**Hand-over after the customer visit: foldable camera quadcopter**

The customer is a toy factory. It wants a quadcopter for older children and first-time flyers, who carry it to a park in a small bag, film with a phone and crash often. The plan is 200,000 a year. This is a cheap product, and unit cost outweighs refinement.

The factory has its own moulding, press, turning and painting shops, a toolroom, printing, electronics and packing lines. Its regular suppliers cover castings, powder parts, springs, rubber, film, motors, cells and cable.

What the customer asks for:

- Folded: no more than 145 × 95 × 50 mm.
- Ready to fly: no more than 310 × 250 mm over everything that turns, and 50 mm high.
- Flying mass 95 g. It carries nothing but its own cameras.
- A single-cell 3.7 V supply, 16 W in the hover and 10 minutes in the air.
- The main picture can be set by hand anywhere from level to straight down.
- It holds its place over a floor and notices an obstacle ahead.
- The battery changes without tools. A spare charges away from the craft from a micro-USB phone lead.
- A hard landing puts 5 N on any one corner, from below or from the side. Nothing may break.
- A rotor that strikes a hand or a branch must give way, and its drive must cut out.

Use is dry, indoors or in light wind, on grass, carpet and hard floors. Children will fold and unfold it without reading instructions, so it must stay open in flight and shut in the bag.

**Design reasoning**

**What the hover demands**

The masses add up to 33 g of body, 4 × 8.6 g of arms, 4 × 2 g of rotors, 10 g of boards and cameras and 23 g of battery: about 108 g. Each rotor must therefore lift 0.27 N.

Large discs save power. At 110 mm diameter the ideal power is 0.27^1.5 / √(2 × 1.2 × 0.0095) = 0.9 W per rotor. Halving the diameter doubles that and about halves the flight. I put the rotor axes 170 mm apart across and 113 mm along. The discs then sweep 280 × 223 mm, and the front tips pass the body by a little over 3 mm.

**Packing four 110 mm rotors into a bag**

A rigid rotor set along a folded front arm would reach 55 mm behind its axis and make the package 170 mm long; set across, it would make it about as wide. So each rotor has two blades on free pivots, which lie back along the arm. They also swing away when they strike something.

The arms could all fold at one level, side by side. The outer pod would then reach 23 + 5 + 2 × 10.9 = 50 mm from the centre, or 100 mm overall, which is too wide. Instead the arms sit on two levels. The front arms have their undersides at 26.5 mm and fold rearward through 105°. The rear arms are at 1.3 mm and fold forward through 112°, and they go first. The rear rotors' tops, at 23.5 mm, pass under the nose platform at 25 mm. The body narrows to a 35 mm waist to take the folded arms. Legs under the front pods make up the difference in height.

**Motors that lie down**

An 8 × 16 mm coreless brushed motor is the cheap choice. Stood upright with a 5 mm pinion it needs 21 mm, while pod and cap together are 11.6 mm deep below the cap's ring. The rear pod cannot grow downward, so the whole stack would rise by at least 9 mm, to 58 mm. The motor therefore lies in the arm, and its pinion drives a crown wheel on the rotor shaft.

Direct drive fails on current. The motor's constant is 3.7 V / 5,236 rad/s = 0.71 mN·m per ampere. A rotor is estimated to take 2.9 mN·m at 6,200 rpm, which is 4.1 A each and 16 A in all. The 650 mAh cell gives 13 A at 20C.

With 9 teeth driving 40, at 85% efficiency, the motor supplies 2.9 / (4.44 × 0.85) = 0.77 mN·m. At 7,500 rpm thrust and torque rise by (7,500/6,200)² = 1.46, to 0.39 N and 4.2 mN·m. At its 2 A limit, with about 0.25 A lost to the motor's own friction, the drive gives about 4.7 mN·m.

The wheel's teeth face down on the pinion. Tooth force and thrust both push the wheel up against the upper bush, which sits in the same moulding as the motor. The 0.25 mm of end float lies below the wheel and does not disturb the mesh. The pinion is PA6 and the wheel acetal. The shaft is 1.5 mm hardened 420 stainless steel in two sintered bronze bushes.

**A hinge that carries wires**

Each arm is an ABS channel, 10 mm wide with 0.9 mm walls. Its barrel is caught between the body shells, on a 3.6 mm pin below and in a socket round a 4 mm trunnion above. The trunnion is hollow, so the motor leads pass along the axis and only twist. A 1 mm slit lets them be laid in with their plug already fitted.

The worst landing puts 5 N at the end of a rear pod: 5 × 77 / 9.1 mm between the pivots = 42 N on each. That bends the pin to about 11 MPa and the slit trunnion to about 13 MPa, where ABS yields at about 40 MPa. The notches at their roots and the socket's slotted 1 mm wall aren't in that sum.

Moulded faces stop the arm at both ends. A springy tongue of the upper shell drops into a notch at each. I estimate 60 mN·m of hold at the front, so a rearward push of about 0.9 N at the rotor folds the arm before it is harmed.

**Battery low, wiring in one half**

The 30 × 62 × 12 mm pack slides in from the rear between rails and latches behind the tail wall. Its micro-USB socket is covered while the pack is home, so charging happens outside the craft.

A deck screwed to the lower shell forms the tunnel's roof and carries the flight board. Putting the board in the upper shell would drag every motor lead across the joint. As built, only the infrared sensors' loom crosses it, with a service loop.

**Aiming the picture by hand**

The nose camera turns on two 3 mm pins under the nose. An O-ring squeezed from 1.0 to 0.8 mm is there to hold the setting, and a fin ends the travel at level and at straight down. A servo would add mass and cost for something set once a flight. A second camera looks down through the belly for position hold. An infrared emitter and receiver look ahead from the nose trim.

**Making 200,000 sets**

At this volume nearly every made piece is injection moulded. The shells are 1.1 mm ABS with 0.7° of draft. Bosses lie along the draw, and a slide forms the lower shell's nose with its lamp holes. The blades are PP, which bends where ABS would chip.

The shaft is headed with its collar, then knurled, hardened and ground at the journals. The bushes are pressed and sintered. The camera's face and the cell's shield are die-cut PC film. Thirty-six tapping screws cost assembly time, but they let a crashed arm be replaced.

**Bought parts and leads**

Motors, cell, cameras, video module, lamps, connectors and switch are bought. The battery contacts are rated 10 A against a peak of about 8.4 A. Motor leads end in 3 A plugs. The flight board measures each motor's current and switches all four off when one stalls.

**Order of assembly and service**

1. Build each arm with bushes, shaft, wheel, motor, cover and cap.
2. Fit lamps, belly camera, video board, contacts, deck, flight board and nose camera to the lower shell.
3. Seat the arms and plug everything into the open board.
4. Plug in the upper shell's loom, close the shell and drive six screws from below.
5. Add hubs, blades and top plates. Blades come in two hands, which must not be mixed; the model has no mark on them yet, and needs a moulded letter.
6. Fill the battery pack, weld on its lid and slide it in.

A blade is changed with one screw.

**Check against the brief**

- Folded size: met, 130 × 84 × 49 mm of 145 × 95 × 50 mm, once the rotors are turned across their arms by hand and the blades laid back.
- Open size: met, 280 × 223 × 49 mm of 310 × 250 × 50 mm.
- Mass 95 g: missed, at about 108 g. Thinner shell and arm walls and a lower roof over the flight board must save the 13 g, a quarter of the 33 + 4 × 5 g that body and arms weigh without motors; whether they can has to be worked out against the 5 N landing.
- Supply 3.7 V: met, with one lithium polymer cell.
- Hover power 16 W: to be tested. The rotors take 4 × 1.9 W at their shafts, which leaves about half for losses and electronics.
- Ten minutes: missed. 0.65 Ah × 3.7 V / 16 W gives 9 minutes at most. A larger cell would add to a mass that is already over. Still, it must grow to at least 16 / (6 × 3.7) = 0.72 Ah plus the charge that must stay in it for a safe landing. Pack and tunnel must grow upward with it, and shells and arms must save the extra weight too.
- Camera from level to straight down: travel met, 90°; whether the O-ring holds every angle has to be tried.
- Position hold and obstacle sensing: to be tested.
- Battery change without tools and charging apart by micro-USB: met, by a thumb latch and a socket in the pack itself.
- 5 N landing: to be tested. The front leg sees about 4 MPa at its root, but the dish that carries it is weaker; I expect yield from about 11 N sideways at the foot. The hinge sockets and the faces that stop the open arms must be worked out first.
- Rotor gives way and cuts out: the blades swing free; the cut-out is to be tested.
- Staying open and shut: to be tested, since the tongues' hold is an estimate.
- Grass and light wind: missed in grass above 16 mm, where the rear blades turn in it. Raising them takes a new folding layout, as only 1.5 mm is free under the nose platform; whether a take-off mat would do is still to be asked of the customer. Wind is to be tested once the rotors have moved.
- Folding without instructions: missed. The rear arms must go before the front ones, with their rotors set across, and the arms themselves don't show it. So a picture is moulded 0.3 mm deep into the upper shell's top: the craft with its rotors parked and its rear arms folded, then with all four folded. The arrow between them points both ways, since the front arms open first. Whether children follow it has to be tried.
- 200,000 a year: the processes suit it, but cavities and machine hours, as for 1.6 million blades, have to be worked out.
- Cost: not costed; the unit cost must be known before release.

Two dangers remain. The centre of mass lies about 6 mm ahead of the rotors' centre, so each front rotor carries nearly 28% of the weight and its thrust reserve falls to about 1.3. That reserve also needs a full cell. Short of thrust the craft can drop on a child, so the rotors must move forward until each lifts a quarter (0.39 / 0.23 = 1.7 at 95 g). As the cell runs down, the flight board lands the craft once any motor needs 85% of full drive to hover. Full drive then still gives at least 1 / 0.85 = 1.18 times the thrust, less what the cell's sag takes. With a reserve of only 1.3 that point can come soon after take-off. The model that follows doesn't have the lighter walls, the lower roof, the larger cell, the moved rotors or the blades' letters yet. All of them hold up its release, and so do the picture's trial with children, the unit cost and the customer's answer on grass. And only pulling the pack disconnects the power outright. A main transistor ahead of the motors therefore opens on every stop, in case a motor's own one sticks and a child reaches in.

design.py (build123d, millimetres) builds the pieces and their assembly, and ends with product, the parts list, where each made piece names the folder of its shop programs. Its other words: bodies: what moves as one, the first standing still; joins: how the copies of a body hold; joints: a tree, each at 0 in the pose drawn; stops: copies that meet at the end of a range; couples: gears, screws, belts and cables; followers: pushed along until they touch; cables: drawn only; order: each copy with the way it comes from, and how far; show: about six seconds of the product at work; limbs: a latch, tab or flap that bends as part of its piece; yearly: how many are made in a year; spec: the ratings, loads, sizes and flows of such a product; drives: what moves each axis; tools: tool points with their payload; balances: it walks, flies, swims or balances. Part 1 of 3:

FILE: design.py
"""K99 Max folding camera quadcopter. The nose points to -y; the craft's left arms are at +x."""

import math
from functools import cache

from build123d import *


# Moulding and screws
DRAFT = 0.7  # upright walls lean
LEAN = math.tan(math.radians(DRAFT))
WALL = 1.1
SEAM = 0.05
PLAY, HINGE_PLAY = 0.2, 0.12
PRESS, LIGHT_PRESS, BUSH_PRESS, PINION_PRESS = 0.04, 0.02, 0.06, 0.05
LEAD_IN = 0.3
SMALL, SMALL_PILOT, SMALL_CLEAR, SMALL_BOSS = 1.4, 1.1, 1.6, 3.4  # tapping screws 1.4
LARGE, LARGE_PILOT, LARGE_CLEAR, LARGE_BOSS, LARGE_WELL = 1.7, 1.35, 1.9, 3.8, 3.6  # tapping screws 1.7
SHORT_SCREW, POD_SCREW, SHELL_SCREW = 4, 6, 6
HEAD_WELL_D, HEAD_WELL, BOSS_SPIGOT = 2.9, 1.15, 0.8  # the heads under the arms lie flush, and the shells' bosses nest

# Hull: y, half width of the spine, height of its edge
SPINE = [(-90, 11.8, 30.7), (-78, 12, 36.3), (-66, 12.3, 39.2), (-50, 12.8, 41.1), (-30, 13.5, 42.1), (-10, 13.9, 42.1), (12, 14.3, 41.1), (34, 14.6, 39), (46, 14.7, 37.5)]
CROWN, BEVEL = 0.35, 3.8
WAIST, TAIL = 17.5, 40
TAIL_SLOPE = [(39.6, 26), (30, 47.5)]
FRONT_PART, REAR_PART = 28, 10.5  # heights of the seam between the shells
PART_STEP = (-21, -16)  # where the seam drops from the one to the other
# Front shoulders: y, the valley's x and z, the crest's x and z, half width, top of the flat side
SHOULDER = [(-88, 11.7, 32, 20.4, 44.4, 25.1, 35.5), (-74, 11.9, 36.5, 20.7, 45.8, 26.4, 37), (-59, 12.3, 39.3, 21, 46, 27.5, 37.5),
            (-44, 12.7, 40.6, 21.2, 45.2, 28, 37.5), (-30, 13.2, 41, 21.4, 43.3, 28, 37.1), (-16, 13.6, 39.5, 21.5, 40.4, 27.7, 36.5)]
SHOULDER_END = [(14, -16.8), (30, -31.5)]
TRAY = 25  # underside of the shoulders and the nose
CHINE = [(25, -74), (27.8, -70), (28.8, -56), (28.8, -39), (25, -39)]  # plan of the ledge along the lower shell's rim
CHINE_H = 1.3
# Rear shoulders: their plan and the section of their top
HAUNCH, HAUNCH_R = [(13, 0.2), (28.5, 23.5), (28.5, 39), (13, 39.6)], 9.5
HAUNCH_TOP = [(11, 26), (19, 26), (20.8, 23.9), (26.8, 23.2), (30, 20.6)]
HAUNCH_SLIT = (17.7, 19.2, 16)  # from x, to x, top
# Belly: y and height of its underside
BELLY = [(-56.5, 10.5), (-42, 10), (-23, 0), (TAIL + 3, 0)]
KEEL_BEVEL = 1.8
VENTS_X, VENT_W, VENTS_Y = (-9, -6, -3, 0, 3, 6, 9), 1.4, ((-39, -27), (-8, 7), (10, 25))  # under the video module and the pack
# Nose and its silver trim
NOSE_Y, NOSE_HALF, NOSE_TOP, CHIN = -83.2, 16.2, 33.2, 27.1
NOSE_CORNER = (26.2, -76.9, 35.7)
EAR_SWEEP, EAR_RAKE = 0.5, 0.47  # how far an ear's face falls back per mm outward and upward
TRIM_SEAM = [(-5, -78.6), (35.5, -77.9), (48.5, -73.2)]  # z and y of the seam over the spine
SEAM_HALF, SEAM_SWEEP = 11, 0.2
TRIM_POCKET = [(13.4, 34.3), (18.4, 34.8), (16.6, 37)]
EYE_X, EYE_Z, EYE_Y = 20.8, 41.3, -75.6
SLEEVE_D, SLEEVE_L, EYE_MOUTH = 5.2, 4.5, 7.6
LED_D, LED_FLANGE, LED_L, LED_LEGS, LED_PITCH, LED_HOLE = 3, 1, 5.16, 4, 2.5, 0.9  # T-1 lamp, 3 mm leaded
RECEIVER_W, RECEIVER_DROP, RECEIVER_T, RECEIVER_PITCH = 5, 4.2, 2.6, 1.27  # 38 kHz receiver behind its sleeve
LAMP_X, LAMP_Z, LAMP_SEAT = 22.6, 29.5, -75.6
LAMP_MOUND = (6.8, 4.9, -76.6, -79.9)  # root and tip diameter, root and tip y
# Folding picture in the upper shell's top: its depth, the arrow's y, and for each plan its y and the x and way of its front arms
PICTURE_DEPTH, PICTURE_ARROW_Y, PICTURE_PLANS = 0.3, -7.3, ((-16.2, 2, -110), (2, 7.6, 0))
SHELL_SCREWS = [(22, -57, 31.5), (22.3, -44.5, 31.5), (21.8, 35, 8.5)]  # x, y, height of the bosses' joint

# Arms: hinge x and y, underside, length to the rotor, angle open, angle folded, the side that is higher, the way its leads leave the hinge,
# the way of the slit in its barrel, the thickness of its detent tongue, the heights of that tongue's root and of the cam on which it rides, the ways of its socket's webs,
# and the angles of the hub and its two blades when it is packed
FRONT = dict(x=23, y=-34, z=26.5, length=66, open=-20, folded=85, high=1, leads=115, slit=245, tongue=2, root=14.2, cam=2.8, webs=((55, 8), (-94, 9.4)), stowed=(80, 92, -92))
REAR = dict(x=23, y=26.5, z=1.3, length=68.5, open=26, folded=-86, high=-1, leads=240, slit=109, tongue=2.25, root=21.5, cam=9, webs=((0, 8), (98, 7.5)), stowed=(70, 102, -82))
ARM_W, ARM_WALL, ROOT_H, ROOF_H, ROOF_SLOPE, STEP_X = 10, 0.9, 9, 10.2, 0.2, 16.5
HOLE_D, HOLE_PITCH, HOLE_ROWS, HOLE_FIRST, HOLES = 1.9, 3.4, 3.5, 11.7, 6
POD_R, POD_H, POD_WALL = 8.6, 8.8, 1
ROOT_HOLE, ROOT_HOLE_D = (6.4, 1.8), 1.2  # in the roof of the front arms
KNUCKLE_CREASE = [(1.6, 4.8), (2.5, 4.45), (3.7, 5.1), (3.7, 6), (1.6, 6)]  # sets the rear arms' barrels off from their beams
WINDOW_W, WINDOW_Z = (5.2, 7.2), 3.6
SILL_Z, SILL_PROUD = 1.6, 0.15  # the band under the pod's window
LUG_Y, LUG_D, LUG_Z, LUG_TOP = 9.2, 3.2, 4, 8.4
LUG_STEP = LUG_Y - HEAD_WELL_D / 2
COVER_T, COVER_SCREW_X = 0.95, 21
COVER_FLAT = 2.8  # the gate stands on a flat at the cover's root, so that its vestige clears the barrel's bore
TRUNNION_D, TRUNNION_BORE, TRUNNION_H, SOCKET_D, SLIT_W = 4, 2.2, 2.5, 6.2, 1
PIVOT_D, PIVOT_H, BARREL_BORE, BARREL_ROOF = 3.6, 2.3, 6.8, 2.8
DETENT_DEPTH, DETENT_PRELOAD, DETENT_NOSE, DETENT_W, DETENT_GRIP = 0.42, 0.25, 1, 6.5, 2.5
DETENT_RAMP, DETENT_RIB = (0.85, 1.2), 3.4  # depth and height of the lead-in at the tongue's tip, and the width of the rib at its root
BRACES, BRACE_PITCH, BRACE_Z = 3, 8.6, 2.9  # diagonal ribs against twist
LEDGES, LEDGE_R, LEDGE_W = (47, 133, -47, -133), 7.1, 3.5  # pads in the pod on which its cover bears
RIM_R, RIM_TOP, RIM_NOTCH, RIM_FIT = 6.6, 3.3, 2.6, 0.04  # the cover's rim pilots in the pod and ties the screw lugs to the leg
SPOKES, SPOKE_TOP = (0, 90, -90, 135, -135), 2.3  # ribs from the lower bush to that rim
LEG_ANGLE = -43
LEG_TOP = [(2.3, 3.4), (6.9, 4.2), (8.3, 2.8)]  # half of its section: out from the rotor axis, across
LEG_FOOT = [(2.7, 2.3), (4.9, 2.8), (5.6, 1.9)]
LEG_CORE, LEG_CORE_DEPTH = ([(3.4, 2.3), (5.8, 2.5), (6.2, 1.6)], [(3.7, 1.6), (4.9, 1.8), (5.2, 1.1)]), 15

# Drive, in the arm: an 816 coreless motor, a spur pinion and a crown wheel
MOTOR_D, MOTOR_L, MOTOR_Z, MOTOR_FACE, SPINDLE_D, SPINDLE_L = 8, 16, 5.05, 9.6, 0.8, 5
CRADLES = (13.4, 23.6)
MODULE, PINION_TEETH, WHEEL_TEETH, SHIFT, BACKLASH, PRESSURE = 0.3, 9, 40, 0.35, 0.06, 20
PINION_SEAT, PINION_L, WHEEL_FACE = 4.2, 5, (5.75, 6.7)
# The crown's teeth face down on the pinion, so that tooth force and thrust both hold the wheel against the upper bush, which sits in the same moulding as the motor.
# The contact ratio is 1.27 at mid face, and stays over 1 with the wheel 0.1 further off; the end float lies below the wheel and has no part in it.
BUSH_D, BUSH_BORE, BUSH_L, BUSH_Z, BUSH_EDGE = 4.6, 1.55, 1.6, (1, 7.8), 0.2
BUSH_BOSS, BUSH_FLAT = 6.4, 2
MESH_PLAY, END_FLOAT = 0.03, 0.25
SHAFT_D, SHAFT_Z, SHAFT_TOP = 1.5, 0.7, 15.2
COLLAR_D, COLLAR_T, WHEEL_SEAT_D = 2.6, 0.6, 1.6  # the wheel is pressed on a knurl, down to the shaft's collar
WHEEL_Z, WHEEL_TOP, WHEEL_HUB_D, WHEEL_WEB = BUSH_Z[0] + BUSH_L + END_FLOAT + COLLAR_T, BUSH_Z[1], 3.4, 0.8
WHEEL_FOOT_D = 4.4  # the hub's lower end takes the wheel's gate, outside the collar
SEAT_D, SEAT_Z = 1.35, 10.4  # the hub's seat, whose knurl passes through the upper bush

# Cap and rotor, heights above the arm's underside
CAP_R, CAP_WALL, CAP_TOP, CAP_BEVEL, CAP_RING_D, CAP_RING_TOP, CAP_HOLE = 7.9, 1, 11.6, 1.1, 7.6, 12.6, 5.4
CAP_ARC_R, CAP_ARC_W, CAP_ARC_DEPTH, CAP_SPIGOT_TOP = 5.3, 0.7, 0.25, 9.9
NECK_D, NECK_Z, HUB_Z, HUB_T, HUB_BOSS_TOP = 4.8, 10.6, 17, 1, 19.1
LOBE_R, MIDDLE_R, PIVOT_R, POST_D, POST_TOP = 3.7, 4.5, 5.8, 2.6, 21.3
PLATE_Z, PLATE_TOP, WELL_D, WELL_Z = 20.9, 22.2, 2.9, 20
FLARE_D, FLARE_H = 7.4, 1.3  # the neck blends into the hub
KEEL_W, KEEL_END, KEEL_H = 1.8, 8.2, 1.6  # rib under the hub's lobes
CUP_D, CUP_H = 4.4, 1  # the top plate's cups reach down into the blades' eyes and hold the posts
EYE_R, EYE_T, ROOT_TIP = 3.2, 2.7, 8.9
EYE_FLAT = 2.8  # the gate stands on a flat behind the eye, so that its vestige clears the top plate's boss
BLADE_Z = (HUB_Z + HUB_T + PLATE_Z) / 2
# Blade from its pivot: x, leading edge y and z, trailing edge y and z, thickness
BLADE = [(2, 2.4, 0.2, -2.4, -0.3, 1.2), (5, 4.2, 0.4, -4.4, -0.9, 1.1), (8, 5.1, 0.6, -6.4, -3.3, 1), (12, 5.8, 0.5, -7.3, -4.6, 1), (17, 5.7, 0.3, -7.3, -4.4, 0.95),
         (32, 4.8, -0.5, -5.8, -3.8, 0.9), (49.5, 3.9, -1.6, -4, -3.5, 0.85)]
BLADE_STEP = 2.5
CAMBER, TIP_R = 0.06, 1.5
BLADE_EDGE, BLADE_SHOULDER = (0.45, 0.3), 0.8  # thickness of the leading and trailing edge, and the share of the half chord that is nearly full

# Nose camera, about its tilt axis
TILT_Y, TILT_Z, TILT = -71, 15, 90
HEAD_HALF, HEAD_R, FACE_Y, FACE_HALF, HEAD_WALL, FACE_WALL = 8.3, 7.2, 6.7, 5.4, 1, 1.25
FILM, FILM_HOLE, FILM_CORNER = (14.2, 9.4, 0.25), 3.4, 0.6
DRUM_R, DRUM_X, CHEEK_X, STUB_R, STUB_X = 5.8, 10.3, (10.55, 13.5), 3.6, 16.6
PIN_D, PIN_END, FIN_R, FIN_T = 3, 6.6, 3.8, 1
RING_CORD, RING_X, RING_SQUEEZE = 1, 8.6, 0.2
YOKE_Y, YOKE_BOSS = 9, (12, 10.6)
SENSOR_W, SENSOR_T, BARREL_D, BARREL_L, LENS_D, LENS_L = 8, 3, 6.5, 2, 4, 0.6  # 8 x 8 camera module
HEAD_PEGS, PEG_D = [(5.9, 3.7), (-5.9, -3.7)], 1.4
BELLY_EYE_Y, BELLY_EYE_Z = -49, 12.5
FLEX_SLOT, FLEX_SOCKET = (9, 2.4, -60), (10, 3, 1.2, 8)  # for the cameras' 25-way tails of 0.3 pitch, 7.8 wide; the last is a place in y

# Boards, button and battery
BOARD_W, BOARD_Y, BOARD_CORNER, BOARD_T, BOARD_Z = 28, (-16, 34), 1.5, 0.8, 18
BOARD_TOP, BOARD_SCREW_X, BOARD_SCREWS_Y = BOARD_Z + BOARD_T, 11.5, (-13.5, 31.5)
BOARD_SCREWS = [(side * BOARD_SCREW_X, y) for y in BOARD_SCREWS_Y for side in (-1, 1)]
DECK_T, DECK_W, DECK_RIB, DECK_RAMP, DECK_SCREWS = 1.1, 2.8, 1.1, (3.5, 0.6), [(12.5, -18.5), (17.3, 35)]
BUTTON_Y, BUTTON_D, BUTTON_FOOT, BUTTON_SEAT, BUTTON_TOP, BUTTON_TRAVEL = 19, 5, 35.8, 37.5, 40.9, 0.25
BUTTON_FLANGE_D, BUTTON_FLANGE_T = 7.2, 1.2
SWITCH_W, SWITCH_H, PLUNGER_D, SWITCH_TOP = 6, 3.5, 3, 20
SOCKET_PITCH, SOCKET_T, SOCKET_H, PLUG_H = 1.25, 3.2, 4.2, 5.2  # Molex PicoBlade 53047 and 51021
MOTOR_PITCH, MOTOR_SOCKET, MOTOR_PLUG = 1.2, (4.2, 4.5, 1.4), (3.2, 3.7, 1.2)  # Molex Pico-EZmate 78171 and 78172
MOTOR_SOCKETS = [(6.5, -12.9, 0), (-6.5, -12.9, 0), (10.9, 12, 90), (-10.9, 12, -90)]  # x, y, turn; unturned, the leads leave toward -y
# Each loom's socket, and the nets of its poles from pole 1, which lies toward -x
LOOMS = {
    "lamps": ((9.5, -2.3), ("LAMP1", "LAMP_RETURN", "LAMP2", "LAMP_RETURN")),
    "video": ((-9.8, -2.3), ("VIDEO_SUPPLY", "GND", "VIDEO")),
    "infrared": ((-9.1, 2.4), ("ECHO", "GND", "RECEIVER_SUPPLY", "EMITTER_RETURN", "EMITTER")),
}
BATTERY_PADS, AERIAL_PAD = [(1.7, -13.5), (-1.7, -13.5)], (-12.2, 27.4)
VIDEO, VIDEO_Y, VIDEO_Z, VIDEO_SCREW_X = (28, 20, 0.8), -43, 18.5, 11.5
PACK_W, PACK_L, PACK_H, PACK_WALL, LID_T, PACK_Y, PACK_NOSE = 30, 62, 12, 0.9, 1.1, -15, 0.8
PACK_Z = WALL + SEAM
CELL, CELL_Y, TAB_X, TAB_W, TAB_L = (25, 42, 8), 15.3, 2.5, 3, 4.5
GUARD, GUARD_Y, GUARD_Z = (27.4, 12.6, 0.8), 1.3, 4.6
LATCH_W, LATCH_ROOT, LATCH_T, LATCH_BEAM, BARB_H, BARB_GAP, LATCH_DROP = 14, 41, 2.1, 9, 0.9, 0.3, 2
SHIELD = (20, 19, 0.25)  # the film between the latch's slits and the cell
BEAD, BEAD_X, BEAD_Y, BEAD_PITCH, BEAD_PADS_Y = (1.6, 3, 1.2), 5.3, 21, 1.1, 12.6  # the thermistor on the cell
CHARGE_LAMP, CHARGE_LAMP_Z, LIGHT_HOLE = (7, 3.7), 6.6, 2.9  # its dome fills a hole in the lid
GRIPS, GRIP_H, FINGER_NOTCH = [(51, 5), (54, 5), (57.5, 11), (60.5, 11)], 0.7, (8, 33.5)  # y and half width of the ribs under the pack; half width and front of the notch in the floor
JACK, CONTACT_PITCH, CONTACT = (9, 6, 4), 4, (0.6, 4.5, 2)
BLOCK, BLOCK_EAR_X = (10, 4.5, 5), 7.5
USB = (7.5, 5.3, 2.6)  # micro-USB B receptacle
RAIL_X, RAIL_T, RAIL_TOP, RAIL_FLARE = PACK_W / 2 + 0.1, 1.15, 4, (5, 0.45)  # the pack's side rails, and the length and depth of their lead-in
STRAP_Z = PACK_Z + PACK_H + PLAY
TAIL_FOOT = TAIL + REAR_PART * LEAN
TAIL_INSIDE = TAIL_FOOT + (TAIL_SLOPE[0][0] - TAIL_FOOT) * STRAP_Z / TAIL_SLOPE[0][1] - WALL  # the face behind which the latch catches


# Drafted primitives


def stack(*rings):
    """A solid with flat faces through rings of corners."""
    faces = [Face(Wire.make_polygon(ring)) for ring in (rings[0], rings[-1])]
    for a, b in zip(rings, rings[1:]):
        faces += [Face(Wire.make_polygon([a[k - 1], a[k], b[k], b[k - 1]])) for k in range(len(a))]
    return Solid(Shell(faces)).fix()


def inset(points, by):
    """A polygon with each side moved inward."""
    turn = math.copysign(1, sum(a[0] * b[1] - b[0] * a[1] for a, b in zip(points, points[1:] + points[:1])))
    normals = [Vector(a[1] - b[1], b[0] - a[0]).normalized() * turn for a, b in zip(points, points[1:] + points[:1])]
    moved = [Vector(p) + (m + n) * (by / (1 + m.dot(n))) for p, m, n in zip(points, normals[-1:] + normals, normals)]
    return [(p.X, p.Y) for p in moved]


def ring(points, z):
    return [(x, y, z) for x, y in points]


def prism(points, z0, z1, lean=LEAN):
    """The polygon at z0, narrowing toward z1."""
    return stack(ring(points, z0), ring(inset(points, abs(z1 - z0) * lean), z1))


def oblong(x0, x1, y0, y1):
    return [(x0, y0), (x1, y0), (x1, y1), (x0, y1)]


def slab(x0, x1, y0, y1, z0, z1, lean=LEAN):
    return prism(oblong(x0, x1, y0, y1), z0, z1, lean)


def peg(x, y, d, z0, z1, lean=LEAN):
    """A round of diameter d at z0, narrowing toward z1."""
    plane, height = Plane((x, y, z0), x_dir=(1, 0, 0), z_dir=(0, 0, z1 - z0)), abs(z1 - z0)
    return Solid.make_cone(d / 2, d / 2 - height * lean, height, plane) if lean else Solid.make_cylinder(d / 2, height, plane)


def rod(start, end, d, end_d=None):
    way = Vector(end) - Vector(start)
    plane = Plane(start, z_dir=way)
    return Solid.make_cone(d / 2, end_d / 2, way.length, plane) if end_d else Solid.make_cylinder(d / 2, way.length, plane)


def along_x(profile, half=60):
    return stack(*[[(x, y, z) for y, z in profile] for x in (-half, half)])


def along_y(profile, y0, y1):
    return stack(*[[(x, y, z) for x, z in profile] for y in (y0, y1)])


def mirrored(half):
    """A whole outline from its half at +x."""
    return half + [(-p[0], *p[1:]) for p in half[::-1]]


def both(*solids):
    return [s for solid in solids for s in (solid, solid.mirror(Plane.YZ))]


def polar(radius, angle):
    return radius * math.cos(math.radians(angle)), radius * math.sin(math.radians(angle))


def turned(points, angle, x=0, y=0):
    c, s = polar(1, angle)
    return [(x + c * u - s * v, y + s * u + c * v) for u, v in points]


# Outer bodies of the shells. With a wall, each gives the room inside.


def flank(z):
    """Half width of the waist, which leans in from the seam both ways."""
    return WAIST - abs(z - REAR_PART) * LEAN


@cache
def hull(wall):
    sections = []
    for y, half, z in SPINE:
        drop = wall * (1.1 if y < -70 else 1)
        edge, knee, foot = (half - 0.45 * wall, y, z - drop), (flank(z - BEVEL) - wall, y, z - BEVEL - 0.35 * wall), (WAIST + 7 * LEAN - wall, y, REAR_PART - 7)
        corners = mirrored([edge, knee, foot])
        sections.append(Wire([Edge.make_three_point_arc(corners[-1], (0, y, z + CROWN - drop), edge), *(Edge.make_line(a, b) for a, b in zip(corners, corners[1:]))]))
    side = inset([(-100, 0), (TAIL_FOOT, 0), *TAIL_SLOPE, (-100, TAIL_SLOPE[-1][1])], wall)
    return Solid.make_loft(sections) & along_x(side)


def shoulder_plan(wall):
    (x0, y0), (x1, y1) = SHOULDER_END
    return inset([(5, y0), (x0, y0), (x1, y1), (x1 + 5, y1), (x1 + 5, -95), (5, -95)], wall)


@cache
def shoulder(wall):
    sections = []
    for y, xv, zv, xc, zc, half, zs in SHOULDER:
        valley, crest = Vector(xv + 0.3 * wall, y, zv - 1.6 * wall), Vector(xc + 0.15 * wall, y, zc - 1.05 * wall)
        side, foot = Vector(half - (zs - FRONT_PART) * 2 * LEAN - wall, y, zs), Vector(half + 2 * LEAN * 4 - wall, y, FRONT_PART - 4)
        rise, fall = crest - valley, side - crest
        inner = Edge.make_bezier(valley, valley + Vector(0.4 * rise.X, 0, 0.35 * rise.Z), crest - Vector(0.5 * rise.X, 0, 0), crest)
        outer = Edge.make_bezier(crest, crest + Vector(0.65 * fall.X, 0, 0), side + (side - foot).normalized() * (-0.6 * fall.Z), side)
        corners = [side, foot, Vector(xv - 1, y, foot.Z), valley]
        sections.append(Wire([inner, outer, *(Edge.make_line(a, b) for a, b in zip(corners, corners[1:]))]))
    return Solid.make_loft(sections) & prism(shoulder_plan(wall), 20, 50, 2 * LEAN)


def behind_seam(back):
    """All that lies behind the trim's seam."""
    return stack(*[ring(mirrored([(SEAM_HALF, y + back), (40, y + back + SEAM_SWEEP * (40 - SEAM_HALF)), (40, 60)]), z) for z, y in TRIM_SEAM])


def haunch_block(wall, spread, z0, z1, lean):
    """A rear shoulder's plan, drawn from z0 to z1 and rounded at its outer rear corner."""
    solid = prism(inset(HAUNCH, wall - spread), z0, z1, lean)
    corner = solid.edges().sort_by_distance((*HAUNCH[2], (z0 + z1) / 2))[0]
    return solid.fillet(HAUNCH_R - wall, [corner])


def haunch(wall):
    top = [(x - 0.45 * wall, z - 1.1 * wall) for x, z in HAUNCH_TOP]
    return haunch_block(wall, 8 * LEAN, REAR_PART - 4, 33, 2 * LEAN) & along_y([*top, (top[-1][0], 0), (top[0][0], 0)], -10, 50)


@cache
def back_skin(wall):
    return hull(wall).fuse(*both(shoulder(wall))).clean()


@cache
def upper_skin(wall):
    return (back_skin(wall) & behind_seam(1.08 * wall)).fuse(*both(haunch(wall))).clean()


def nose_plan(wall):
    (x, y, _), run = NOSE_CORNER, 8
    slope = (y - NOSE_Y) / (x - NOSE_HALF)
    return inset(mirrored([(NOSE_HALF, NOSE_Y + 0.2 * wall), (x + run, y + run * slope), (x + run, SHOULDER_END[1][1]), SHOULDER_END[1], (19.2, PART_STEP[0] - 0.6)]), wall)


@cache
def lower_skin(wall):
    top, sections = 41, []
    for y, z in BELLY:
        floor = z + wall * (1.17 if -50 < y < 0 else 1)
        floor = wall if not z else floor
        knee = z + KEEL_BEVEL + 0.4 * wall
        side = [(WAIST + (h - REAR_PART) * LEAN - wall, y + 0.3 * wall * (-50 < y < 0), h) for h in (knee, top)]
        sections.append(Wire.make_polygon(mirrored([(side[0][0] - (knee - floor), side[0][1], floor), *side])))
    ends = prism(inset(oblong(-30, 30, BELLY[0][0] + 0.1, TAIL + (top - REAR_PART) * LEAN), wall), top, -1)
    belly = Solid.make_loft(sections, ruled=True) & ends
    rows = [[(half + (z - FRONT_PART) * LEAN - wall, y, z) for z in (TRAY + wall, top - 1)] for y, *_, half, _ in SHOULDER]
    tray = Solid.make_loft([Wire.make_polygon(mirrored(row)) for row in rows]) & prism(nose_plan(wall - (top - NOSE_TOP) * LEAN), top, 20)
    chin = along_x([(NOSE_Y - 2, CHIN + 1.1 + 1.15 * wall), (NOSE_Y + 8, CHIN - 4.2 + 1.15 * wall), (NOSE_Y - 2, CHIN - 4.2)])
    foot = haunch_block(wall, 4 * LEAN, REAR_PART + 4, wall, LEAN)
    return belly.fuse(tray - chin, *both(foot)).clean()


def arm_sweep(arm, z0, z1):
    """The wedge that an arm's root sweeps between its stops, narrowing from z0 to z1."""
    middle, spread = (arm["open"] + arm["folded"]) / 2, abs(arm["folded"] - arm["open"]) / 2
    apex = -(ARM_W / 2 + 0.02) / polar(1, spread)[1]
    wedge = [(apex, 0), *[(apex + polar(30, angle)[0], polar(30, angle)[1]) for angle in (-spread, 0, spread)]]
    return prism(inset(turned(wedge, middle, arm["x"], arm["y"]), -abs(z0 - arm["z"]) * LEAN), z0, z1)


def nose_top(lift):
    """All that lies under the trim."""
    x, _, z = NOSE_CORNER
    slope = (z - NOSE_TOP) / (x - NOSE_HALF)
    return stack(*[[(u, y, w + lift - (y - NOSE_Y) * 1.5 * LEAN) for u, w in mirrored([(NOSE_HALF, NOSE_TOP), (36, NOSE_TOP + slope * (36 - NOSE_HALF)), (36, 0)])] for y in (-110, -70)])


def under_seam():
    """All that lies under the seam between the shells."""
    (y0, y1), far = PART_STEP, 120
    return along_x([(-far, FRONT_PART), (y0, FRONT_PART), (y0 + 0.4, TRAY - 2), (y1, REAR_PART), (far, REAR_PART), (far, -40), (-far, -40)], far)


@cache
def upper_parting():
    """All that lies under the upper shell's rim and in its notches."""
    x0, x1, z = HAUNCH_SLIT
    slot = slab(WAIST + 0.3, 45, FRONT["y"] - 4, -12, 20, FRONT["z"] + ROOT_H + PLAY)
    sweep = arm_sweep(FRONT, 20, FRONT["z"] + ROOT_H + PLAY) & slab(WAIST + 3, 50, -60, -30, 10, 50, 0)
    eye = [(EYE_X + u, EYE_Z + v) for u, v in mirrored([(2.95, -15), (2.75, 1.2), (1.2, 2.75)])]
    notches = both(slot, sweep, along_y(eye, -85, -70), slab(x0, x1, 4, 12, 5, z))
    return under_seam().fuse(*notches, slab(-25, 25, -90, -72, 20, NOSE_TOP + 0.6), slab(-PACK_W / 2 - 0.4, PACK_W / 2 + 0.4, TAIL - 4, TAIL + 20, 5, STRAP_Z)).clean()


@cache
def lower_parting():
    """All that lies under the lower shell's rim, less its notches."""
    nose = nose_top(0) - behind_seam(-SEAM)
    front = slab(WAIST - 3, 45, FRONT["y"] - 4, -10, 45, TRAY + WALL).fuse(arm_sweep(FRONT, 45, TRAY + WALL) & slab(WAIST + 3, 50, -60, -30, 10, 50, 0))
    rear = arm_sweep(REAR, 20, WALL) & slab(WAIST + 0.1, 50, -10, 50, -5, 30, 0)
    mouth = slab(-PACK_W / 2 - 0.4, PACK_W / 2 + 0.4, TAIL - 4, TAIL + 20, 20, WALL)
    return under_seam().fuse(nose).cut(*both(front, rear), mouth).clean()


# Shells


def notch_floor(arm):
    return ARM_W / 2 - arm["cam"] * LEAN - DETENT_DEPTH


def detent_section(arm):
    """The tongue beside an arm's barrel: a blunt wedge that drops into the barrel's notches. It is drawn as moulded, so the notch's floor holds it bent by the preload."""
    nose = notch_floor(arm) - DETENT_PRELOAD
    half = [(nose, DETENT_NOSE / 2), (nose + 0.62, DETENT_NOSE / 2 + 0.62), (nose + 0.66, DETENT_W / 2), (nose + arm["tongue"], DETENT_W / 2)]
    return [(arm["x"] - r, arm["y"] + v) for r, v in half + [(r, -v) for r, v in half[::-1]]]


def detent_tongue(arm, top):
    """A ramp at its tip rides over the barrel's edge as the shells close, whatever the arm's angle."""
    tip, (depth, height) = arm["z"] + arm["cam"] - DETENT_GRIP, DETENT_RAMP
    nose = arm["x"] - notch_floor(arm) + DETENT_PRELOAD
    ramp = [(nose - 1.5 * depth, tip - height / 2), (nose + depth, tip - height / 2), (nose + depth, tip + 2 * height)]
    return hanging(detent_section(arm), tip, top) - along_y(ramp, arm["y"] - DETENT_W, arm["y"] + DETENT_W)


def hanging(points, z, top=50):
    """A rib under the roof, with its tip at z."""
    return stack(ring(points, z), ring(inset(points, -(top - z) * LEAN * 0.8), top))


def hanging_boss(x, y, d, z, top=50):
    return peg(x, y, d + 2 * (top - z) * LEAN, top, z)


def standing_boss(x, y, d, z, floor=0):
    return peg(x, y, d + 2 * (z - floor) * LEAN, floor, z)


def lead_in(x, y, d, z, way, depth=LEAD_IN):
    """The chamfer at the mouth z of a bore that runs up (way 1) or down (-1)."""
    return rod((x, y, z - way * 0.1), (x, y, z + way * (depth + 0.1)), d + 2 * depth + 0.2, d - 0.2)


def folding_picture():
    """Two plans of the craft with its rotors parked: the rear arms folded, then all four. The arrow between them points both ways, as opening runs backward."""
    fork = mirrored([(0.35, 0), (0.35, 6.8), (1, 6.8), (1, 3), (1.7, 3), (1.7, 7.5)])  # an arm, with its rotor across its end and the blades laid back
    body = mirrored([(0.5, -6.5), (1.3, -4.5), (1.3, 6)])
    arrow = mirrored([(0.15, -2), (1.3, -0.85), (0.35, -0.85), (0.35, 0.85), (1.3, 0.85), (0.15, 2)])
    middle, sides = [turned(arrow, 0, 0, PICTURE_ARROW_Y)], []
    for y, x, way in PICTURE_PLANS:
        middle.append(turned(body, 0, 0, y))
        sides += [turned(fork, way, x, y - 4.8), turned(fork, 180, 3.6, y + 4.8)]
    floor = Pos(0, 0, -PICTURE_DEPTH) * hull(0)
    return [prism(outline, 44, 40).cut(floor) for outline in middle] + both(*[prism(outline, 44, 40).cut(floor) for outline in sides])


def make_upper_shell():
    with BuildPart() as inside:
        for arm in (FRONT, REAR):
            seat = arm["z"] + ROOT_H + PLAY
            roof, bore = (50, 5.5) if arm is FRONT else (27, 11)
            fit = TRUNNION_D + HINGE_PLAY + 0.08
            socket = hanging_boss(arm["x"], arm["y"], SOCKET_D, seat, roof).cut(peg(arm["x"], arm["y"], fit, seat - 1, seat + bore), lead_in(arm["x"], arm["y"], fit, seat, 1))
            # The leads' slot flares toward its mouth, and comes down astride them
            socket -= stack(*[ring(turned(oblong(0, 6, -half, half), arm["leads"], arm["x"], arm["y"]), z) for half, z in ((1.6, seat - 1), (1.1, seat + 5.4))])
            # A rib ties the tongue's root to the socket
            tie = oblong(arm["x"] - notch_floor(arm) - 1, arm["x"] - fit / 2 - 0.3, arm["y"] - DETENT_RIB / 2, arm["y"] + DETENT_RIB / 2)
            add(both(socket, detent_tongue(arm, roof + 4 * (arm is REAR)), hanging(tie, arm["z"] + arm["root"], roof)))
            add(both(*[hanging(turned(oblong(SOCKET_D / 2 - 0.6, reach, -0.55, 0.55), angle, arm["x"], arm["y"]), seat + 0.3, roof) for angle, reach in arm["webs"]]))
        for x, y, z in SHELL_SCREWS:
            add(both(hanging_boss(x, y, LARGE_BOSS, z, 50 if y < 0 else 27)))
        x, y, z = SHELL_SCREWS[-1]
        add(both(hanging(turned(oblong(0, 5, -1.3, 1.3), 47, x, y), REAR_PART + 0.3, 27)))
        add(hanging_boss(0, BUTTON_Y, BUTTON_D + 2.8, BUTTON_SEAT))
        add(upper_skin(WALL / 2), mode=Mode.INTERSECT)
    with BuildPart() as shell:
        add(upper_skin(0))
        add([upper_skin(WALL), upper_parting()], mode=Mode.SUBTRACT)
        add(inside.part)
        for x, y, z in SHELL_SCREWS:
            add(both(peg(x, y, LARGE_PILOT + 0.06, z - 1, z + SHELL_SCREW - 0.2)), mode=Mode.SUBTRACT)
        bore = BUTTON_D + 2 * PLAY + 0.1
        add([peg(0, BUTTON_Y, bore, BUTTON_SEAT - 1, 48), lead_in(0, BUTTON_Y, bore, BUTTON_SEAT, 1, 2 * LEAD_IN)], mode=Mode.SUBTRACT)
        add(folding_picture(), mode=Mode.SUBTRACT)
    return shell.part


def screw_wells():
    return both(*[peg(x, y, LARGE_WELL + 2 * (z - WALL - floor) * LEAN, floor, z - WALL) for x, y, z in SHELL_SCREWS for floor in [TRAY - 1 if y < 0 else -1]])


def lamp_holes():
    return both(rod((LAMP_X, LAMP_SEAT + 0.5, LAMP_Z), (LAMP_X, NOSE_Y - 4, LAMP_Z), LED_D + 0.1))


BLOCK_Z = PACK_Z + GUARD_Z + GUARD[2] + JACK[2] / 2 - BLOCK[2] / 2
BLOCK_Y = PACK_Y - SEAM - BLOCK[1] / 2


def pack_rail():
    """One run from the mouth to the contacts: it flares at the mouth, and joins the wall in the waist."""
    (run, flare), mouth, waist_end = RAIL_FLARE, TAIL - WALL / 2, 5
    outer = RAIL_X + RAIL_T
    plan = [(RAIL_X, PACK_Y), (WAIST, PACK_Y), (WAIST, waist_end), (outer, waist_end), (outer, mouth - run), (outer + flare, mouth), (RAIL_X + flare, mouth), (RAIL_X, mouth - run)]
    return prism(plan, 0, RAIL_TOP)


def finger_notch():
    half, front = FINGER_NOTCH
    return prism(mirrored([(half - 2, front), (half, front + 2), (half, TAIL + 2)]), -1, WALL + 0.3, 0)


def make_lower_shell():
    with BuildPart() as inside:
        for x, y, z in SHELL_SCREWS:
            floor = TRAY if y < 0 else 0
            add(both(peg(x, y, LARGE_BOSS + 2.05 + 2 * (z + BOSS_SPIGOT - floor) * LEAN, floor, z + BOSS_SPIGOT)))
        for arm, floor in ((FRONT, TRAY), (REAR, 0)):
            add(both(peg(arm["x"], arm["y"], BARREL_BORE + 1.6, floor, arm["z"] - SEAM), peg(arm["x"], arm["y"], PIVOT_D, floor, arm["z"] + PIVOT_H, 0)))
        # Rails and stops of the pack, and the seats of deck, contact block, video board and belly camera
        (front_x, front_y), (rear_x, rear_y) = DECK_SCREWS
        add(both(pack_rail(), slab(front_x - 0.65, front_x + 0.65, front_y, PACK_Y + 0.02, 0, 7), slab(rear_x, SHELL_SCREWS[-1][0], rear_y - 1.1, rear_y + 1.1, 0, SHELL_SCREWS[-1][2] - 0.3)))
        add(both(*[standing_boss(x, y, SMALL_BOSS - 0.2, STRAP_Z) for x, y in DECK_SCREWS], peg(BLOCK_EAR_X, BLOCK_Y, SMALL_BOSS + 0.2, 0, BLOCK_Z)))
        add(both(peg(VIDEO_SCREW_X, VIDEO_Y - 5, SMALL_BOSS + 0.2, 8, VIDEO_Z), slab(VIDEO_SCREW_X - 0.7, VIDEO_SCREW_X + 0.7, VIDEO_Y + 3, VIDEO_Y + 7, 5, VIDEO_Z)))
        half = SENSOR_W / 2 + 0.1
        add(slab(-half - 1.2, half + 1.2, BELLY_EYE_Y - half - 1.2, BELLY_EYE_Y + half + 1.2, 8, BELLY_EYE_Z + 4))
        add(both(slab(LAMP_X - 2.7, LAMP_X + 6, NOSE_Y, LAMP_SEAT + 0.08, TRAY, LAMP_Z + 2.7)))
        add(lower_skin(WALL / 2), mode=Mode.INTERSECT)
    with BuildPart() as shell:
        add(lower_skin(0))
        root_d, tip_d, root_y, tip_y = LAMP_MOUND
        add(both(rod((LAMP_X, root_y, LAMP_Z), (LAMP_X, tip_y, LAMP_Z), root_d, tip_d)))
        add(both(prism(CHINE, FRONT_PART + 1, FRONT_PART - CHINE_H)))
        add(lower_skin(WALL), mode=Mode.SUBTRACT)
        add(lower_parting(), mode=Mode.INTERSECT)
        add(inside.part)
        # Walls that stop the folded arms
        for arm, floor, near, far, top in ((FRONT, TRAY + 0.5, 4.6, 11.2, ROOT_H - 1), (REAR, 0.5, 5, 14, ROOT_H - 0.3)):
            face = ARM_W / 2 + 0.02 - (arm["z"] - floor) * LEAN
            add(both(prism(turned(oblong(near, far, *sorted((arm["high"] * face, arm["high"] * (face + 1.25)))), arm["folded"], arm["x"], arm["y"]), floor, arm["z"] + top)))
        add([*screw_wells(), *lamp_holes(), finger_notch()], mode=Mode.SUBTRACT)
        add(both(*[peg(x, y, SMALL_PILOT, STRAP_Z, STRAP_Z - SHORT_SCREW - 0.2, 0) for x, y in DECK_SCREWS]), mode=Mode.SUBTRACT)
        for x, y, z in SHELL_SCREWS:
            add(both(peg(x, y, LARGE_CLEAR, z - 3, z + 1, 0), peg(x, y, LARGE_BOSS + 0.12, z, z + BOSS_SPIGOT + 0.1, -3 * LEAN)), mode=Mode.SUBTRACT)
        add(both(peg(BLOCK_EAR_X, BLOCK_Y, SMALL_PILOT, BLOCK_Z, WALL, 0), peg(VIDEO_SCREW_X, VIDEO_Y - 5, SMALL_PILOT, VIDEO_Z, VIDEO_Z - 6, 0)), mode=Mode.SUBTRACT)
        add(both(peg(YOKE_BOSS[0], TILT_Y + YOKE_BOSS[1], SMALL_CLEAR, TRAY - 1, TRAY + 3, 0)), mode=Mode.SUBTRACT)
        width, length, y = FLEX_SLOT
        add(slab(-width / 2, width / 2, y - length / 2, y + length / 2, TRAY + 2, TRAY - 1), mode=Mode.SUBTRACT)
        add(slab(-half, half, BELLY_EYE_Y - half, BELLY_EYE_Y + half, BELLY_EYE_Z + 5, BELLY_EYE_Z + 1), mode=Mode.SUBTRACT)
        add([peg(0, BELLY_EYE_Y, BARREL_D + 0.3, BELLY_EYE_Z + 2, BELLY_EYE_Z - 1, 0), peg(0, BELLY_EYE_Y, LENS_D + 0.6, BELLY_EYE_Z, 7, 0)], mode=Mode.SUBTRACT)
        add([slab(x - VENT_W / 2, x + VENT_W / 2, *row, 11, -0.5) for x in VENTS_X for row in VENTS_Y], mode=Mode.SUBTRACT)
    return shell.part


def make_board_deck():
    """The roof of the battery tunnel: two runners with a ramp at the mouth. The flight board stands on it, so that all wiring stays in the lower shell."""
    x, (front, rear), (run, rise), top, end = BOARD_SCREW_X, BOARD_SCREWS_Y, DECK_RAMP, STRAP_Z + DECK_T, TAIL_INSIDE - 0.4
    with BuildPart() as deck:
        with BuildSketch(Plane.XY.offset(STRAP_Z)):
            with Locations((0, (front + end) / 2)), GridLocations(2 * x, 1, 2, 1):
                Rectangle(DECK_W, end - front)
            with Locations((0, front), (0, rear)):
                Rectangle(2 * x, DECK_W)
            for y, ear in zip(BOARD_SCREWS_Y, DECK_SCREWS):
                for side in (1, -1):
                    SlotCenterPoint((side * (x + ear[0]) / 2, (y + ear[1]) / 2), (side * x, y), SMALL_BOSS + 0.4)
        extrude(amount=DECK_T)
        add(both(slab(x - 0.55, x + 0.55, front, end - 0.1, top - 0.1, top + DECK_RIB), slab(x - DECK_W / 2, x + DECK_W / 2, rear, end, top - 0.1, top + rise)))
        add([peg(*spot, SMALL_BOSS, top - 0.1, BOARD_Z) for spot in BOARD_SCREWS])
        add(along_x([(end - 2 * run, STRAP_Z - rise), (end + 1, STRAP_Z - rise), (end + 1, STRAP_Z + rise * (1 + 1 / run))], x + DECK_W / 2 + 0.1), mode=Mode.SUBTRACT)
        add([peg(*spot, SMALL_PILOT, BOARD_Z, top, 0) for spot in BOARD_SCREWS] + both(*[peg(*ear, SMALL_CLEAR, STRAP_Z - 1, top + 1, 0) for ear in DECK_SCREWS]), mode=Mode.SUBTRACT)
    return deck.part


def eye_holes():
    start, throat, mouth = [(EYE_X, y, EYE_Z) for y in (-68, EYE_Y - 0.1, EYE_Y - 8)]
    return both(rod(start, throat, SLEEVE_D + 0.1), rod(throat, mouth, SLEEVE_D + 0.1, EYE_MOUTH))


def trim_pockets():
    """The thick foot of each ear is cored out from behind."""
    return both(stack(*[[(x, y, z) for x, z in inset(TRIM_POCKET, (TRIM_SEAM[1][1] + 3 - y) * LEAN)] for y in (TRIM_SEAM[1][1] + 3, NOSE_Y + 2.9)]))


def make_nose_trim():
    face = lambda x, z: NOSE_Y + EAR_SWEEP * (x - NOSE_HALF) + EAR_RAKE * (z - NOSE_TOP)
    ear = stack(*[[(x, y, z) for x, y in ((0, face(0, z)), (32, face(32, z)), (32, -110), (0, -110))] for z in (25, 52)])
    with BuildPart() as trim:
        add(back_skin(0))
        add(slab(-35, 35, NOSE_Y, -68, 28, 52, 0), mode=Mode.INTERSECT)
        add([behind_seam(-SEAM), nose_top(SEAM), *both(ear), *eye_holes(), *trim_pockets()], mode=Mode.SUBTRACT)
    return trim.part


def make_sensor_sleeve():
    with BuildPart() as sleeve:
        with BuildSketch(Plane.XZ):
            bore, rim = LED_D / 2 + 0.03, SLEEVE_D / 2
            Polygon((bore, 0), (rim - 0.3, 0), (rim, 0.3), (rim, SLEEVE_L), (bore + 0.5, SLEEVE_L), (bore, SLEEVE_L - 0.4), align=None)
        revolve(axis=Axis.Z)
    return sleeve.part


def make_power_button():
    """A cap, pressed on the switch's stem down to its floor; the upper shell's collar comes down over it and keeps its flange in."""
    bore, floor, top, radius = (PLUNGER_D - PRESS) / 2, BOARD_TOP + SWITCH_TOP - BUTTON_FOOT, BUTTON_TOP - BUTTON_FOOT, BUTTON_D / 2
    with BuildPart() as button:
        with BuildSketch(Plane.XZ):
            Polygon((0, floor), (bore, floor), (bore, LEAD_IN), (bore + LEAD_IN, 0), (BUTTON_FLANGE_D / 2, 0), (BUTTON_FLANGE_D / 2, BUTTON_FLANGE_T), (radius, BUTTON_FLANGE_T),
                    (radius - top * LEAN, top - LEAD_IN), (radius - top * LEAN - LEAD_IN, top), (0, top), align=None)
        revolve(axis=Axis.Z)
    return button.part


# Arms: the hinge is the origin, x runs to the rotor, and the roof rises toward the side "high"


def channel(length, high, half, barrel, wall):
    """The arm's beam, or with a wall the room inside it."""
    with BuildPart() as beam:
        add(slab(-0.05 if barrel > half - 0.1 else barrel, length - (MOTOR_FACE - 0.15 if wall else 4), -half - LEAN, half + LEAN, -1, 14))
        if wall:
            add(slab(-0.05, barrel + 1, -barrel - LEAN, barrel + LEAN, -1, 14))
        add(peg(0, 0, 2 * (barrel + LEAN), -1, 14))
        end = length - CAP_R - 0.1
        side = [(-9, -2), (length, -2), (length, POD_H), (end, POD_H), (end - 2, POD_H + 4.5), (STEP_X + 3.7, ROOT_H + 3.7), (STEP_X, ROOT_H), (-9, ROOT_H)]
        if wall:
            side = [(-9, -2), (length, -2), (length, 13), (STEP_X + 4 + 1.4 * wall, ROOT_H + 4), (STEP_X + 0.4 * wall, ROOT_H - wall), (-9, ROOT_H - wall)]
        add(along_y(side, -8, 8), mode=Mode.INTERSECT)
        add(along_x([(-8, -3), (8, -3), *[(y, ROOF_H - 1.02 * wall + high * ROOF_SLOPE * y) for y in (8, -8)]], 100), mode=Mode.INTERSECT)
    return beam.part


def arm_room(length, high, wall):
    pod = peg(length, 0, 2 * (POD_R - wall * POD_WALL / ARM_WALL + LEAN), -1, POD_H - wall)
    barrel = ARM_W / 2 - (ARM_W - BARREL_BORE) / 2 * wall / ARM_WALL
    return channel(length, high, ARM_W / 2 - wall, barrel, wall).fuse(pod, slab(length - MOTOR_FACE - 1, length - 5, -2.4, 2.4, -1, POD_H - ARM_WALL))


def lug_notches(length):
    return [slab(length - 1.95, length + 1.95, *sorted((side * 6, side * 16)), -1, LUG_Z) for side in (1, -1)]


def cap_window(length):
    (low, top), inner = WINDOW_W, CAP_R - CAP_WALL
    notch = stack(*[[(x, y, z) for y, z in mirrored([(low / 2, WINDOW_Z), (top / 2 + 0.5, POD_H + 2.3)])] for x in (length + 4, length + 14)])
    return notch - peg(length, 0, 2 * (inner - SEAM), 0, 14, 0)


def bush_round(x, z0, z1, less=0):
    """A bush's outside, with the flat that keeps it from turning."""
    return peg(x, 0, BUSH_D - less, z0, z1, 0) - slab(x + BUSH_FLAT - less / 2, x + BUSH_D, -BUSH_D, BUSH_D, z0 - 1, z1 + 1, 0)


def bush_seat(x, floor, mouth):
    """A bush's pocket, with a lead-in round its mouth."""
    way, flat = math.copysign(1, floor - mouth), x + BUSH_FLAT - BUSH_PRESS / 2
    land = along_y([(flat + 2 * LEAD_IN, mouth - way * LEAD_IN), (flat - LEAD_IN, mouth + way * 2 * LEAD_IN), (x + BUSH_D, mouth + way * 2 * LEAD_IN), (x + BUSH_D, mouth - way * LEAD_IN)], -BUSH_D, BUSH_D)
    return [bush_round(x, *sorted((floor, mouth - way / 2)), BUSH_PRESS), lead_in(x, 0, BUSH_D - BUSH_PRESS, mouth, way) - land]


def lead_slit(place, side):
    """Through barrel, roof and trunnion, clear of the detent's track: the motor's leads are laid in from the side with their plug on."""
    return prism(turned(oblong(0, ARM_W, -SLIT_W / 2, SLIT_W / 2), side * place["slit"]), 0, ROOT_H + TRUNNION_H + 1, -LEAN)


def cam_relief(place, side):
    """Above its cam the barrel is set back, so that the detent's tongue bends over its whole length."""
    first, last = 180 - place["folded"] - 16, 180 - place["open"] + 16
    sector = [(0, 0), *[polar(ARM_W, side * (first + (last - first) * k / 4)) for k in range(5)]]
    return prism(sector, ROOT_H + 0.5, place["cam"]) - peg(0, 0, 2 * (notch_floor(place) - DETENT_PRELOAD - SEAM), place["cam"] - 1, ROOT_H + 1)

def arm(place, side):
    length, high = place["length"], place["high"] * side
    with BuildPart() as inside:
        add(hanging_boss(COVER_SCREW_X, 0, SMALL_BOSS - 0.2, HEAD_WELL + COVER_T, 12))
        add([hanging(turned(oblong(-7, 7, -ARM_WALL / 2, ARM_WALL / 2), 45 * high * (-1) ** k, COVER_SCREW_X + BRACE_PITCH * (k - BRACES // 2)), BRACE_Z, 12) for k in range(BRACES)])
        add([hanging(oblong(length - x - 0.45, length - x + 0.45, -ARM_W, ARM_W), MOTOR_Z + 1.2, 12) for x in CRADLES])
        back = length - MOTOR_FACE - MOTOR_L - SEAM
        add(along_y([(-ARM_W, ROOT_H - BARREL_ROOF), (BARREL_BORE / 2, ROOT_H - BARREL_ROOF), (BARREL_BORE / 2 + 2 * BARREL_ROOF, ROOT_H + 0.1), (-ARM_W, ROOT_H + 0.1)], -ARM_W, ARM_W))
        add([hanging(oblong(back - 1.05, back - 0.08, *sorted((way * 2.4, way * ARM_W))), COVER_T, 12) for way in (1, -1)])
        add(channel(length, high, ARM_W / 2 - ARM_WALL / 2, ARM_W / 2 - 0.7, ARM_WALL / 2), mode=Mode.INTERSECT)
    with BuildPart() as beam:
        add(channel(length, high, ARM_W / 2, ARM_W / 2, 0))
        add([peg(length, 0, 2 * POD_R, 0, POD_H), peg(length, 0, 2 * (POD_R + SILL_PROUD), 0, SILL_Z) & slab(length, length + 10, -WINDOW_W[0] / 2, WINDOW_W[0] / 2, 0, 3, 0)])
        add([arm_room(length, high, ARM_WALL), slab(-20, 100, -20, 20, -5, 0, 0)], mode=Mode.SUBTRACT)
        add(inside.part)
        # Motor seat and cooling holes
        add(rod((length - MOTOR_FACE - MOTOR_L, 0, MOTOR_Z), (length - MOTOR_FACE - 0.5, 0, MOTOR_Z), MOTOR_D + 0.04), mode=Mode.SUBTRACT)
        with BuildSketch(Plane.XY.offset(ROOT_H - 1.5)):
            with Locations((length - HOLE_FIRST - HOLE_PITCH * (HOLES - 1) / 2, 0)), GridLocations(HOLE_PITCH, HOLE_ROWS, HOLES, 2):
                Circle(HOLE_D / 2)
        extrude(amount=5, mode=Mode.SUBTRACT)
        # Hollow, slit trunnion for the motor leads, and the detent's notches
        add(peg(0, 0, TRUNNION_D, ROOT_H - 0.5, ROOT_H + TRUNNION_H, 0))
        chamfer(beam.edges().group_by(Axis.Z)[-1], 0.3)
        add([peg(0, 0, TRUNNION_BORE, PIVOT_H, ROOT_H + 4, 0), lead_in(0, 0, TRUNNION_BORE, ROOT_H - BARREL_ROOF, 1), lead_slit(place, side)], mode=Mode.SUBTRACT)
        floor = notch_floor(place)
        notch = [(floor, DETENT_NOSE / 2), (floor + 1, DETENT_NOSE / 2 + 1.05), (floor + 1, -DETENT_NOSE / 2 - 1.05), (floor, -DETENT_NOSE / 2)]
        add([prism(turned(notch, side * (180 - place[end])), place["cam"] + 0.5, place["cam"] - DETENT_GRIP - 0.4, 0) for end in ("open", "folded")], mode=Mode.SUBTRACT)
        if place is FRONT:
            add([cam_relief(place, side), peg(ROOT_HOLE[0], side * ROOT_HOLE[1], ROOT_HOLE_D, ROOT_H - BARREL_ROOF, ROOT_H + 1, 0)], mode=Mode.SUBTRACT)
        else:
            add([prism([(x, way * y) for x, y in KNUCKLE_CREASE], 0, ROOT_H + 1, -LEAN) for way in (1, -1)], mode=Mode.SUBTRACT)
        # Pod: ledges for the cover, spigot for the cap, seat of the upper bush, screw lugs
        add([hanging(turned(oblong(LEDGE_R, POD_R - 0.6, -LEDGE_W / 2, LEDGE_W / 2), angle, length), RIM_TOP, POD_H - 0.5) for angle in LEDGES])
        with BuildSketch(Plane.XY.offset(POD_H)):
            with Locations((length, 0)):
                Circle(CAP_R - CAP_WALL - SEAM / 2)
                Circle(CAP_R - CAP_WALL - 1, mode=Mode.SUBTRACT)
        extrude(amount=CAP_SPIGOT_TOP - POD_H)
        add(peg(length, 0, BUSH_BOSS + 0.1, POD_H - 0.5, BUSH_Z[1] + BUSH_L + ARM_WALL, 0))
        add([*bush_seat(length, BUSH_Z[1] + BUSH_L, POD_H - ARM_WALL), peg(length, 0, SHAFT_D + 0.7, 0, 12, 0)], mode=Mode.SUBTRACT)
        add([peg(length, way * LUG_Y, LUG_D, LUG_Z - 0.5, LUG_TOP) for way in (1, -1)])
        add([cap_window(length), *lug_notches(length)], mode=Mode.SUBTRACT)
        add([peg(length, way * LUG_Y, SMALL_PILOT, 0, HEAD_WELL + POD_SCREW + 0.5, 0) for way in (1, -1)], mode=Mode.SUBTRACT)
        add(peg(COVER_SCREW_X, 0, SMALL_PILOT, 0, ROOT_H - 0.5, 0), mode=Mode.SUBTRACT)
    return beam.part


def make_front_arm_left():
    return arm(FRONT, 1)


def make_front_arm_right():
    return arm(FRONT, -1)


def make_rear_arm_left():
    return arm(REAR, 1)


def make_rear_arm_right():
    return arm(REAR, -1)


def leg_ring(half, side, z, by=0):
    return ring(turned(inset(half + [(u, -v) for u, v in half[::-1]], by), side * LEG_ANGLE, FRONT["length"]), z)


def leg(side):
    foot = -FRONT["z"]
    rings = [leg_ring(LEG_TOP, side, 0), leg_ring(LEG_FOOT, side, foot + 0.6), leg_ring(LEG_FOOT, side, foot, 0.5)]
    return Solid.make_loft([Wire.make_polygon(r) for r in rings], ruled=True)


def leg_pocket(side, more=0):
    return Solid.make_loft([Wire.make_polygon(leg_ring(half, side, z, -more)) for half, z in zip(LEG_CORE, (COVER_T + 0.1, -LEG_CORE_DEPTH - more))], ruled=True)


def cover(place, side=0):
    length, fit = place["length"], 0.1
    with BuildPart() as plate:
        with BuildSketch():
            Circle(BARREL_BORE / 2 - fit)
            Rectangle(length, BARREL_BORE - 2 * fit, align=(Align.MIN, Align.CENTER))
            with Locations((BARREL_BORE / 2 + 1.2, 0)):
                Rectangle(length - MOTOR_FACE - BARREL_BORE / 2 - 1.2 - fit, ARM_W - 2 * (ARM_WALL + fit), align=(Align.MIN, Align.CENTER))
            with Locations((length - MOTOR_FACE - fit, 0)):
                Rectangle(5, ARM_W, align=(Align.MIN, Align.CENTER), mode=Mode.SUBTRACT)
            with Locations((length - MOTOR_FACE - 1, 0)):
                Rectangle(5, 4.5, align=(Align.MIN, Align.CENTER))
            with Locations((length, 0)):
                Circle(LEDGE_R)
        extrude(amount=COVER_T)
        # Rim, spokes and screw lugs: a dish that carries the lower bush and the leg
        outer, edge = POD_R - POD_WALL - RIM_FIT, 0.2
        with BuildSketch(Plane.XZ):
            with Locations((length, 0)):
                Polygon((RIM_R - RIM_TOP * LEAN, 0), (outer, 0), (outer - (RIM_TOP - edge) * LEAN, RIM_TOP - edge), (outer - RIM_TOP * LEAN - edge, RIM_TOP), (RIM_R, RIM_TOP), align=None)
        revolve(axis=Axis((length, 0, 0), (0, 0, 1)))
        add(slab(length - POD_R, length - BUSH_BOSS / 2, -2.3, 2.3, RIM_TOP + 1, RIM_NOTCH), mode=Mode.SUBTRACT)
        add([prism(turned(oblong(BUSH_BOSS / 2 - 0.4, LEDGE_R, -0.5, 0.5), angle, length), 0.5, SPOKE_TOP, 0) for angle in SPOKES])
        for way in (1, -1):
            add(slab(length - LUG_D / 2, length + LUG_D / 2, *sorted((way * (RIM_R - 0.4), way * LUG_STEP)), 0, 2 * COVER_T, 0))
            add(slab(length - LUG_D / 2, length + LUG_D / 2, *sorted((way * (RIM_R - 0.4), way * LUG_Y)), HEAD_WELL, LUG_Z, 0))
            add(peg(length, way * LUG_Y, LUG_D + 0.3, HEAD_WELL, LUG_Z))
        add(peg(COVER_SCREW_X, 0, HEAD_WELL_D + 2, 0, HEAD_WELL + COVER_T, 0))
        add([peg(0, 0, PIVOT_D + 2.1, 0, PIVOT_H + 0.2, 0), peg(length, 0, BUSH_BOSS, 0, BUSH_Z[0] + BUSH_L - 0.15, 0)])
        add(slab(-ARM_W, -COVER_FLAT, -ARM_W, ARM_W, -1, ROOT_H, 0), mode=Mode.SUBTRACT)
        add([slab(length - x - 0.5, length - x + 0.5, -2.6, 2.6, 0.5, COVER_T + 0.9, 0) for x in CRADLES])
        add(rod((length - MOTOR_FACE - MOTOR_L, 0, MOTOR_Z), (length - MOTOR_FACE, 0, MOTOR_Z), MOTOR_D + 0.04), mode=Mode.SUBTRACT)
        if side:
            add(leg(side))
            add(leg_pocket(side), mode=Mode.SUBTRACT)
        add([peg(0, 0, PIVOT_D + HINGE_PLAY, -1, 4, 0), rod((0, 0, 0), (0, 0, 0.3), PIVOT_D + HINGE_PLAY + 0.6, PIVOT_D + HINGE_PLAY)], mode=Mode.SUBTRACT)
        # The shaft's end runs free in a hole, through which an anvil backs it while the hub is pressed on
        add([*bush_seat(length, BUSH_Z[0], BUSH_Z[0] + BUSH_L - 0.15), peg(length, 0, SHAFT_D + 0.7, -1, 2, 0)], mode=Mode.SUBTRACT)
        add([peg(COVER_SCREW_X, 0, SMALL_CLEAR, -1, 3, 0), peg(COVER_SCREW_X, 0, HEAD_WELL_D, -1, HEAD_WELL, 0)], mode=Mode.SUBTRACT)
        add([peg(length, way * LUG_Y, SMALL_CLEAR, 0, 5, 0) for way in (1, -1)], mode=Mode.SUBTRACT)
    return plate.part


def make_leg_cover_left():
    return cover(FRONT, 1)


def make_leg_cover_right():
    return cover(FRONT, -1)


def make_rear_cover():
    return cover(REAR)


def make_pod_cap():
    top, inner = CAP_TOP - POD_H, CAP_R - CAP_WALL
    with BuildPart() as cap:
        with BuildSketch(Plane.XZ) as section:
            Polygon((inner, -POD_H), (CAP_R, -POD_H), (CAP_R, top - CAP_BEVEL), (CAP_R - CAP_BEVEL, top), (CAP_RING_D / 2, top), (CAP_RING_D / 2 - 0.3, CAP_RING_TOP - POD_H), (CAP_HOLE / 2, CAP_RING_TOP - POD_H),
                    (CAP_HOLE / 2, top - 1.2), (inner - 0.5, top - 1.2), (inner, top - 1.6), align=None)
            fillet(section.vertices().sort_by(Axis.Y)[-6:].sort_by(Axis.X)[-1], 0.6)
        revolve(axis=Axis.Z)
        add(slab(-10, 10, -10, 10, -10, 0, 0), mode=Mode.SUBTRACT)
        # The tongue that fills the pod's window and clocks the cap
        depth, (low, wide) = POD_H - WINDOW_Z - 0.1, WINDOW_W
        skirt = peg(0, 0, 2 * CAP_R, 0, -depth) - peg(0, 0, 2 * inner + 2 * depth * LEAN, -depth, 0)
        add(skirt & stack(*[[(x, y, z) for y, z in mirrored([(low / 2 - 0.1, -depth), (wide / 2 - 0.1, 0)])] for x in (3, 10)]))
        with BuildSketch(Plane.XY.offset(top)):
            for start in range(10, 360, 90):
                SlotArc(Edge.make_circle(CAP_ARC_R, start_angle=start, end_angle=start + 65), CAP_ARC_W)
        extrude(amount=-CAP_ARC_DEPTH, mode=Mode.SUBTRACT)
    return cap.part
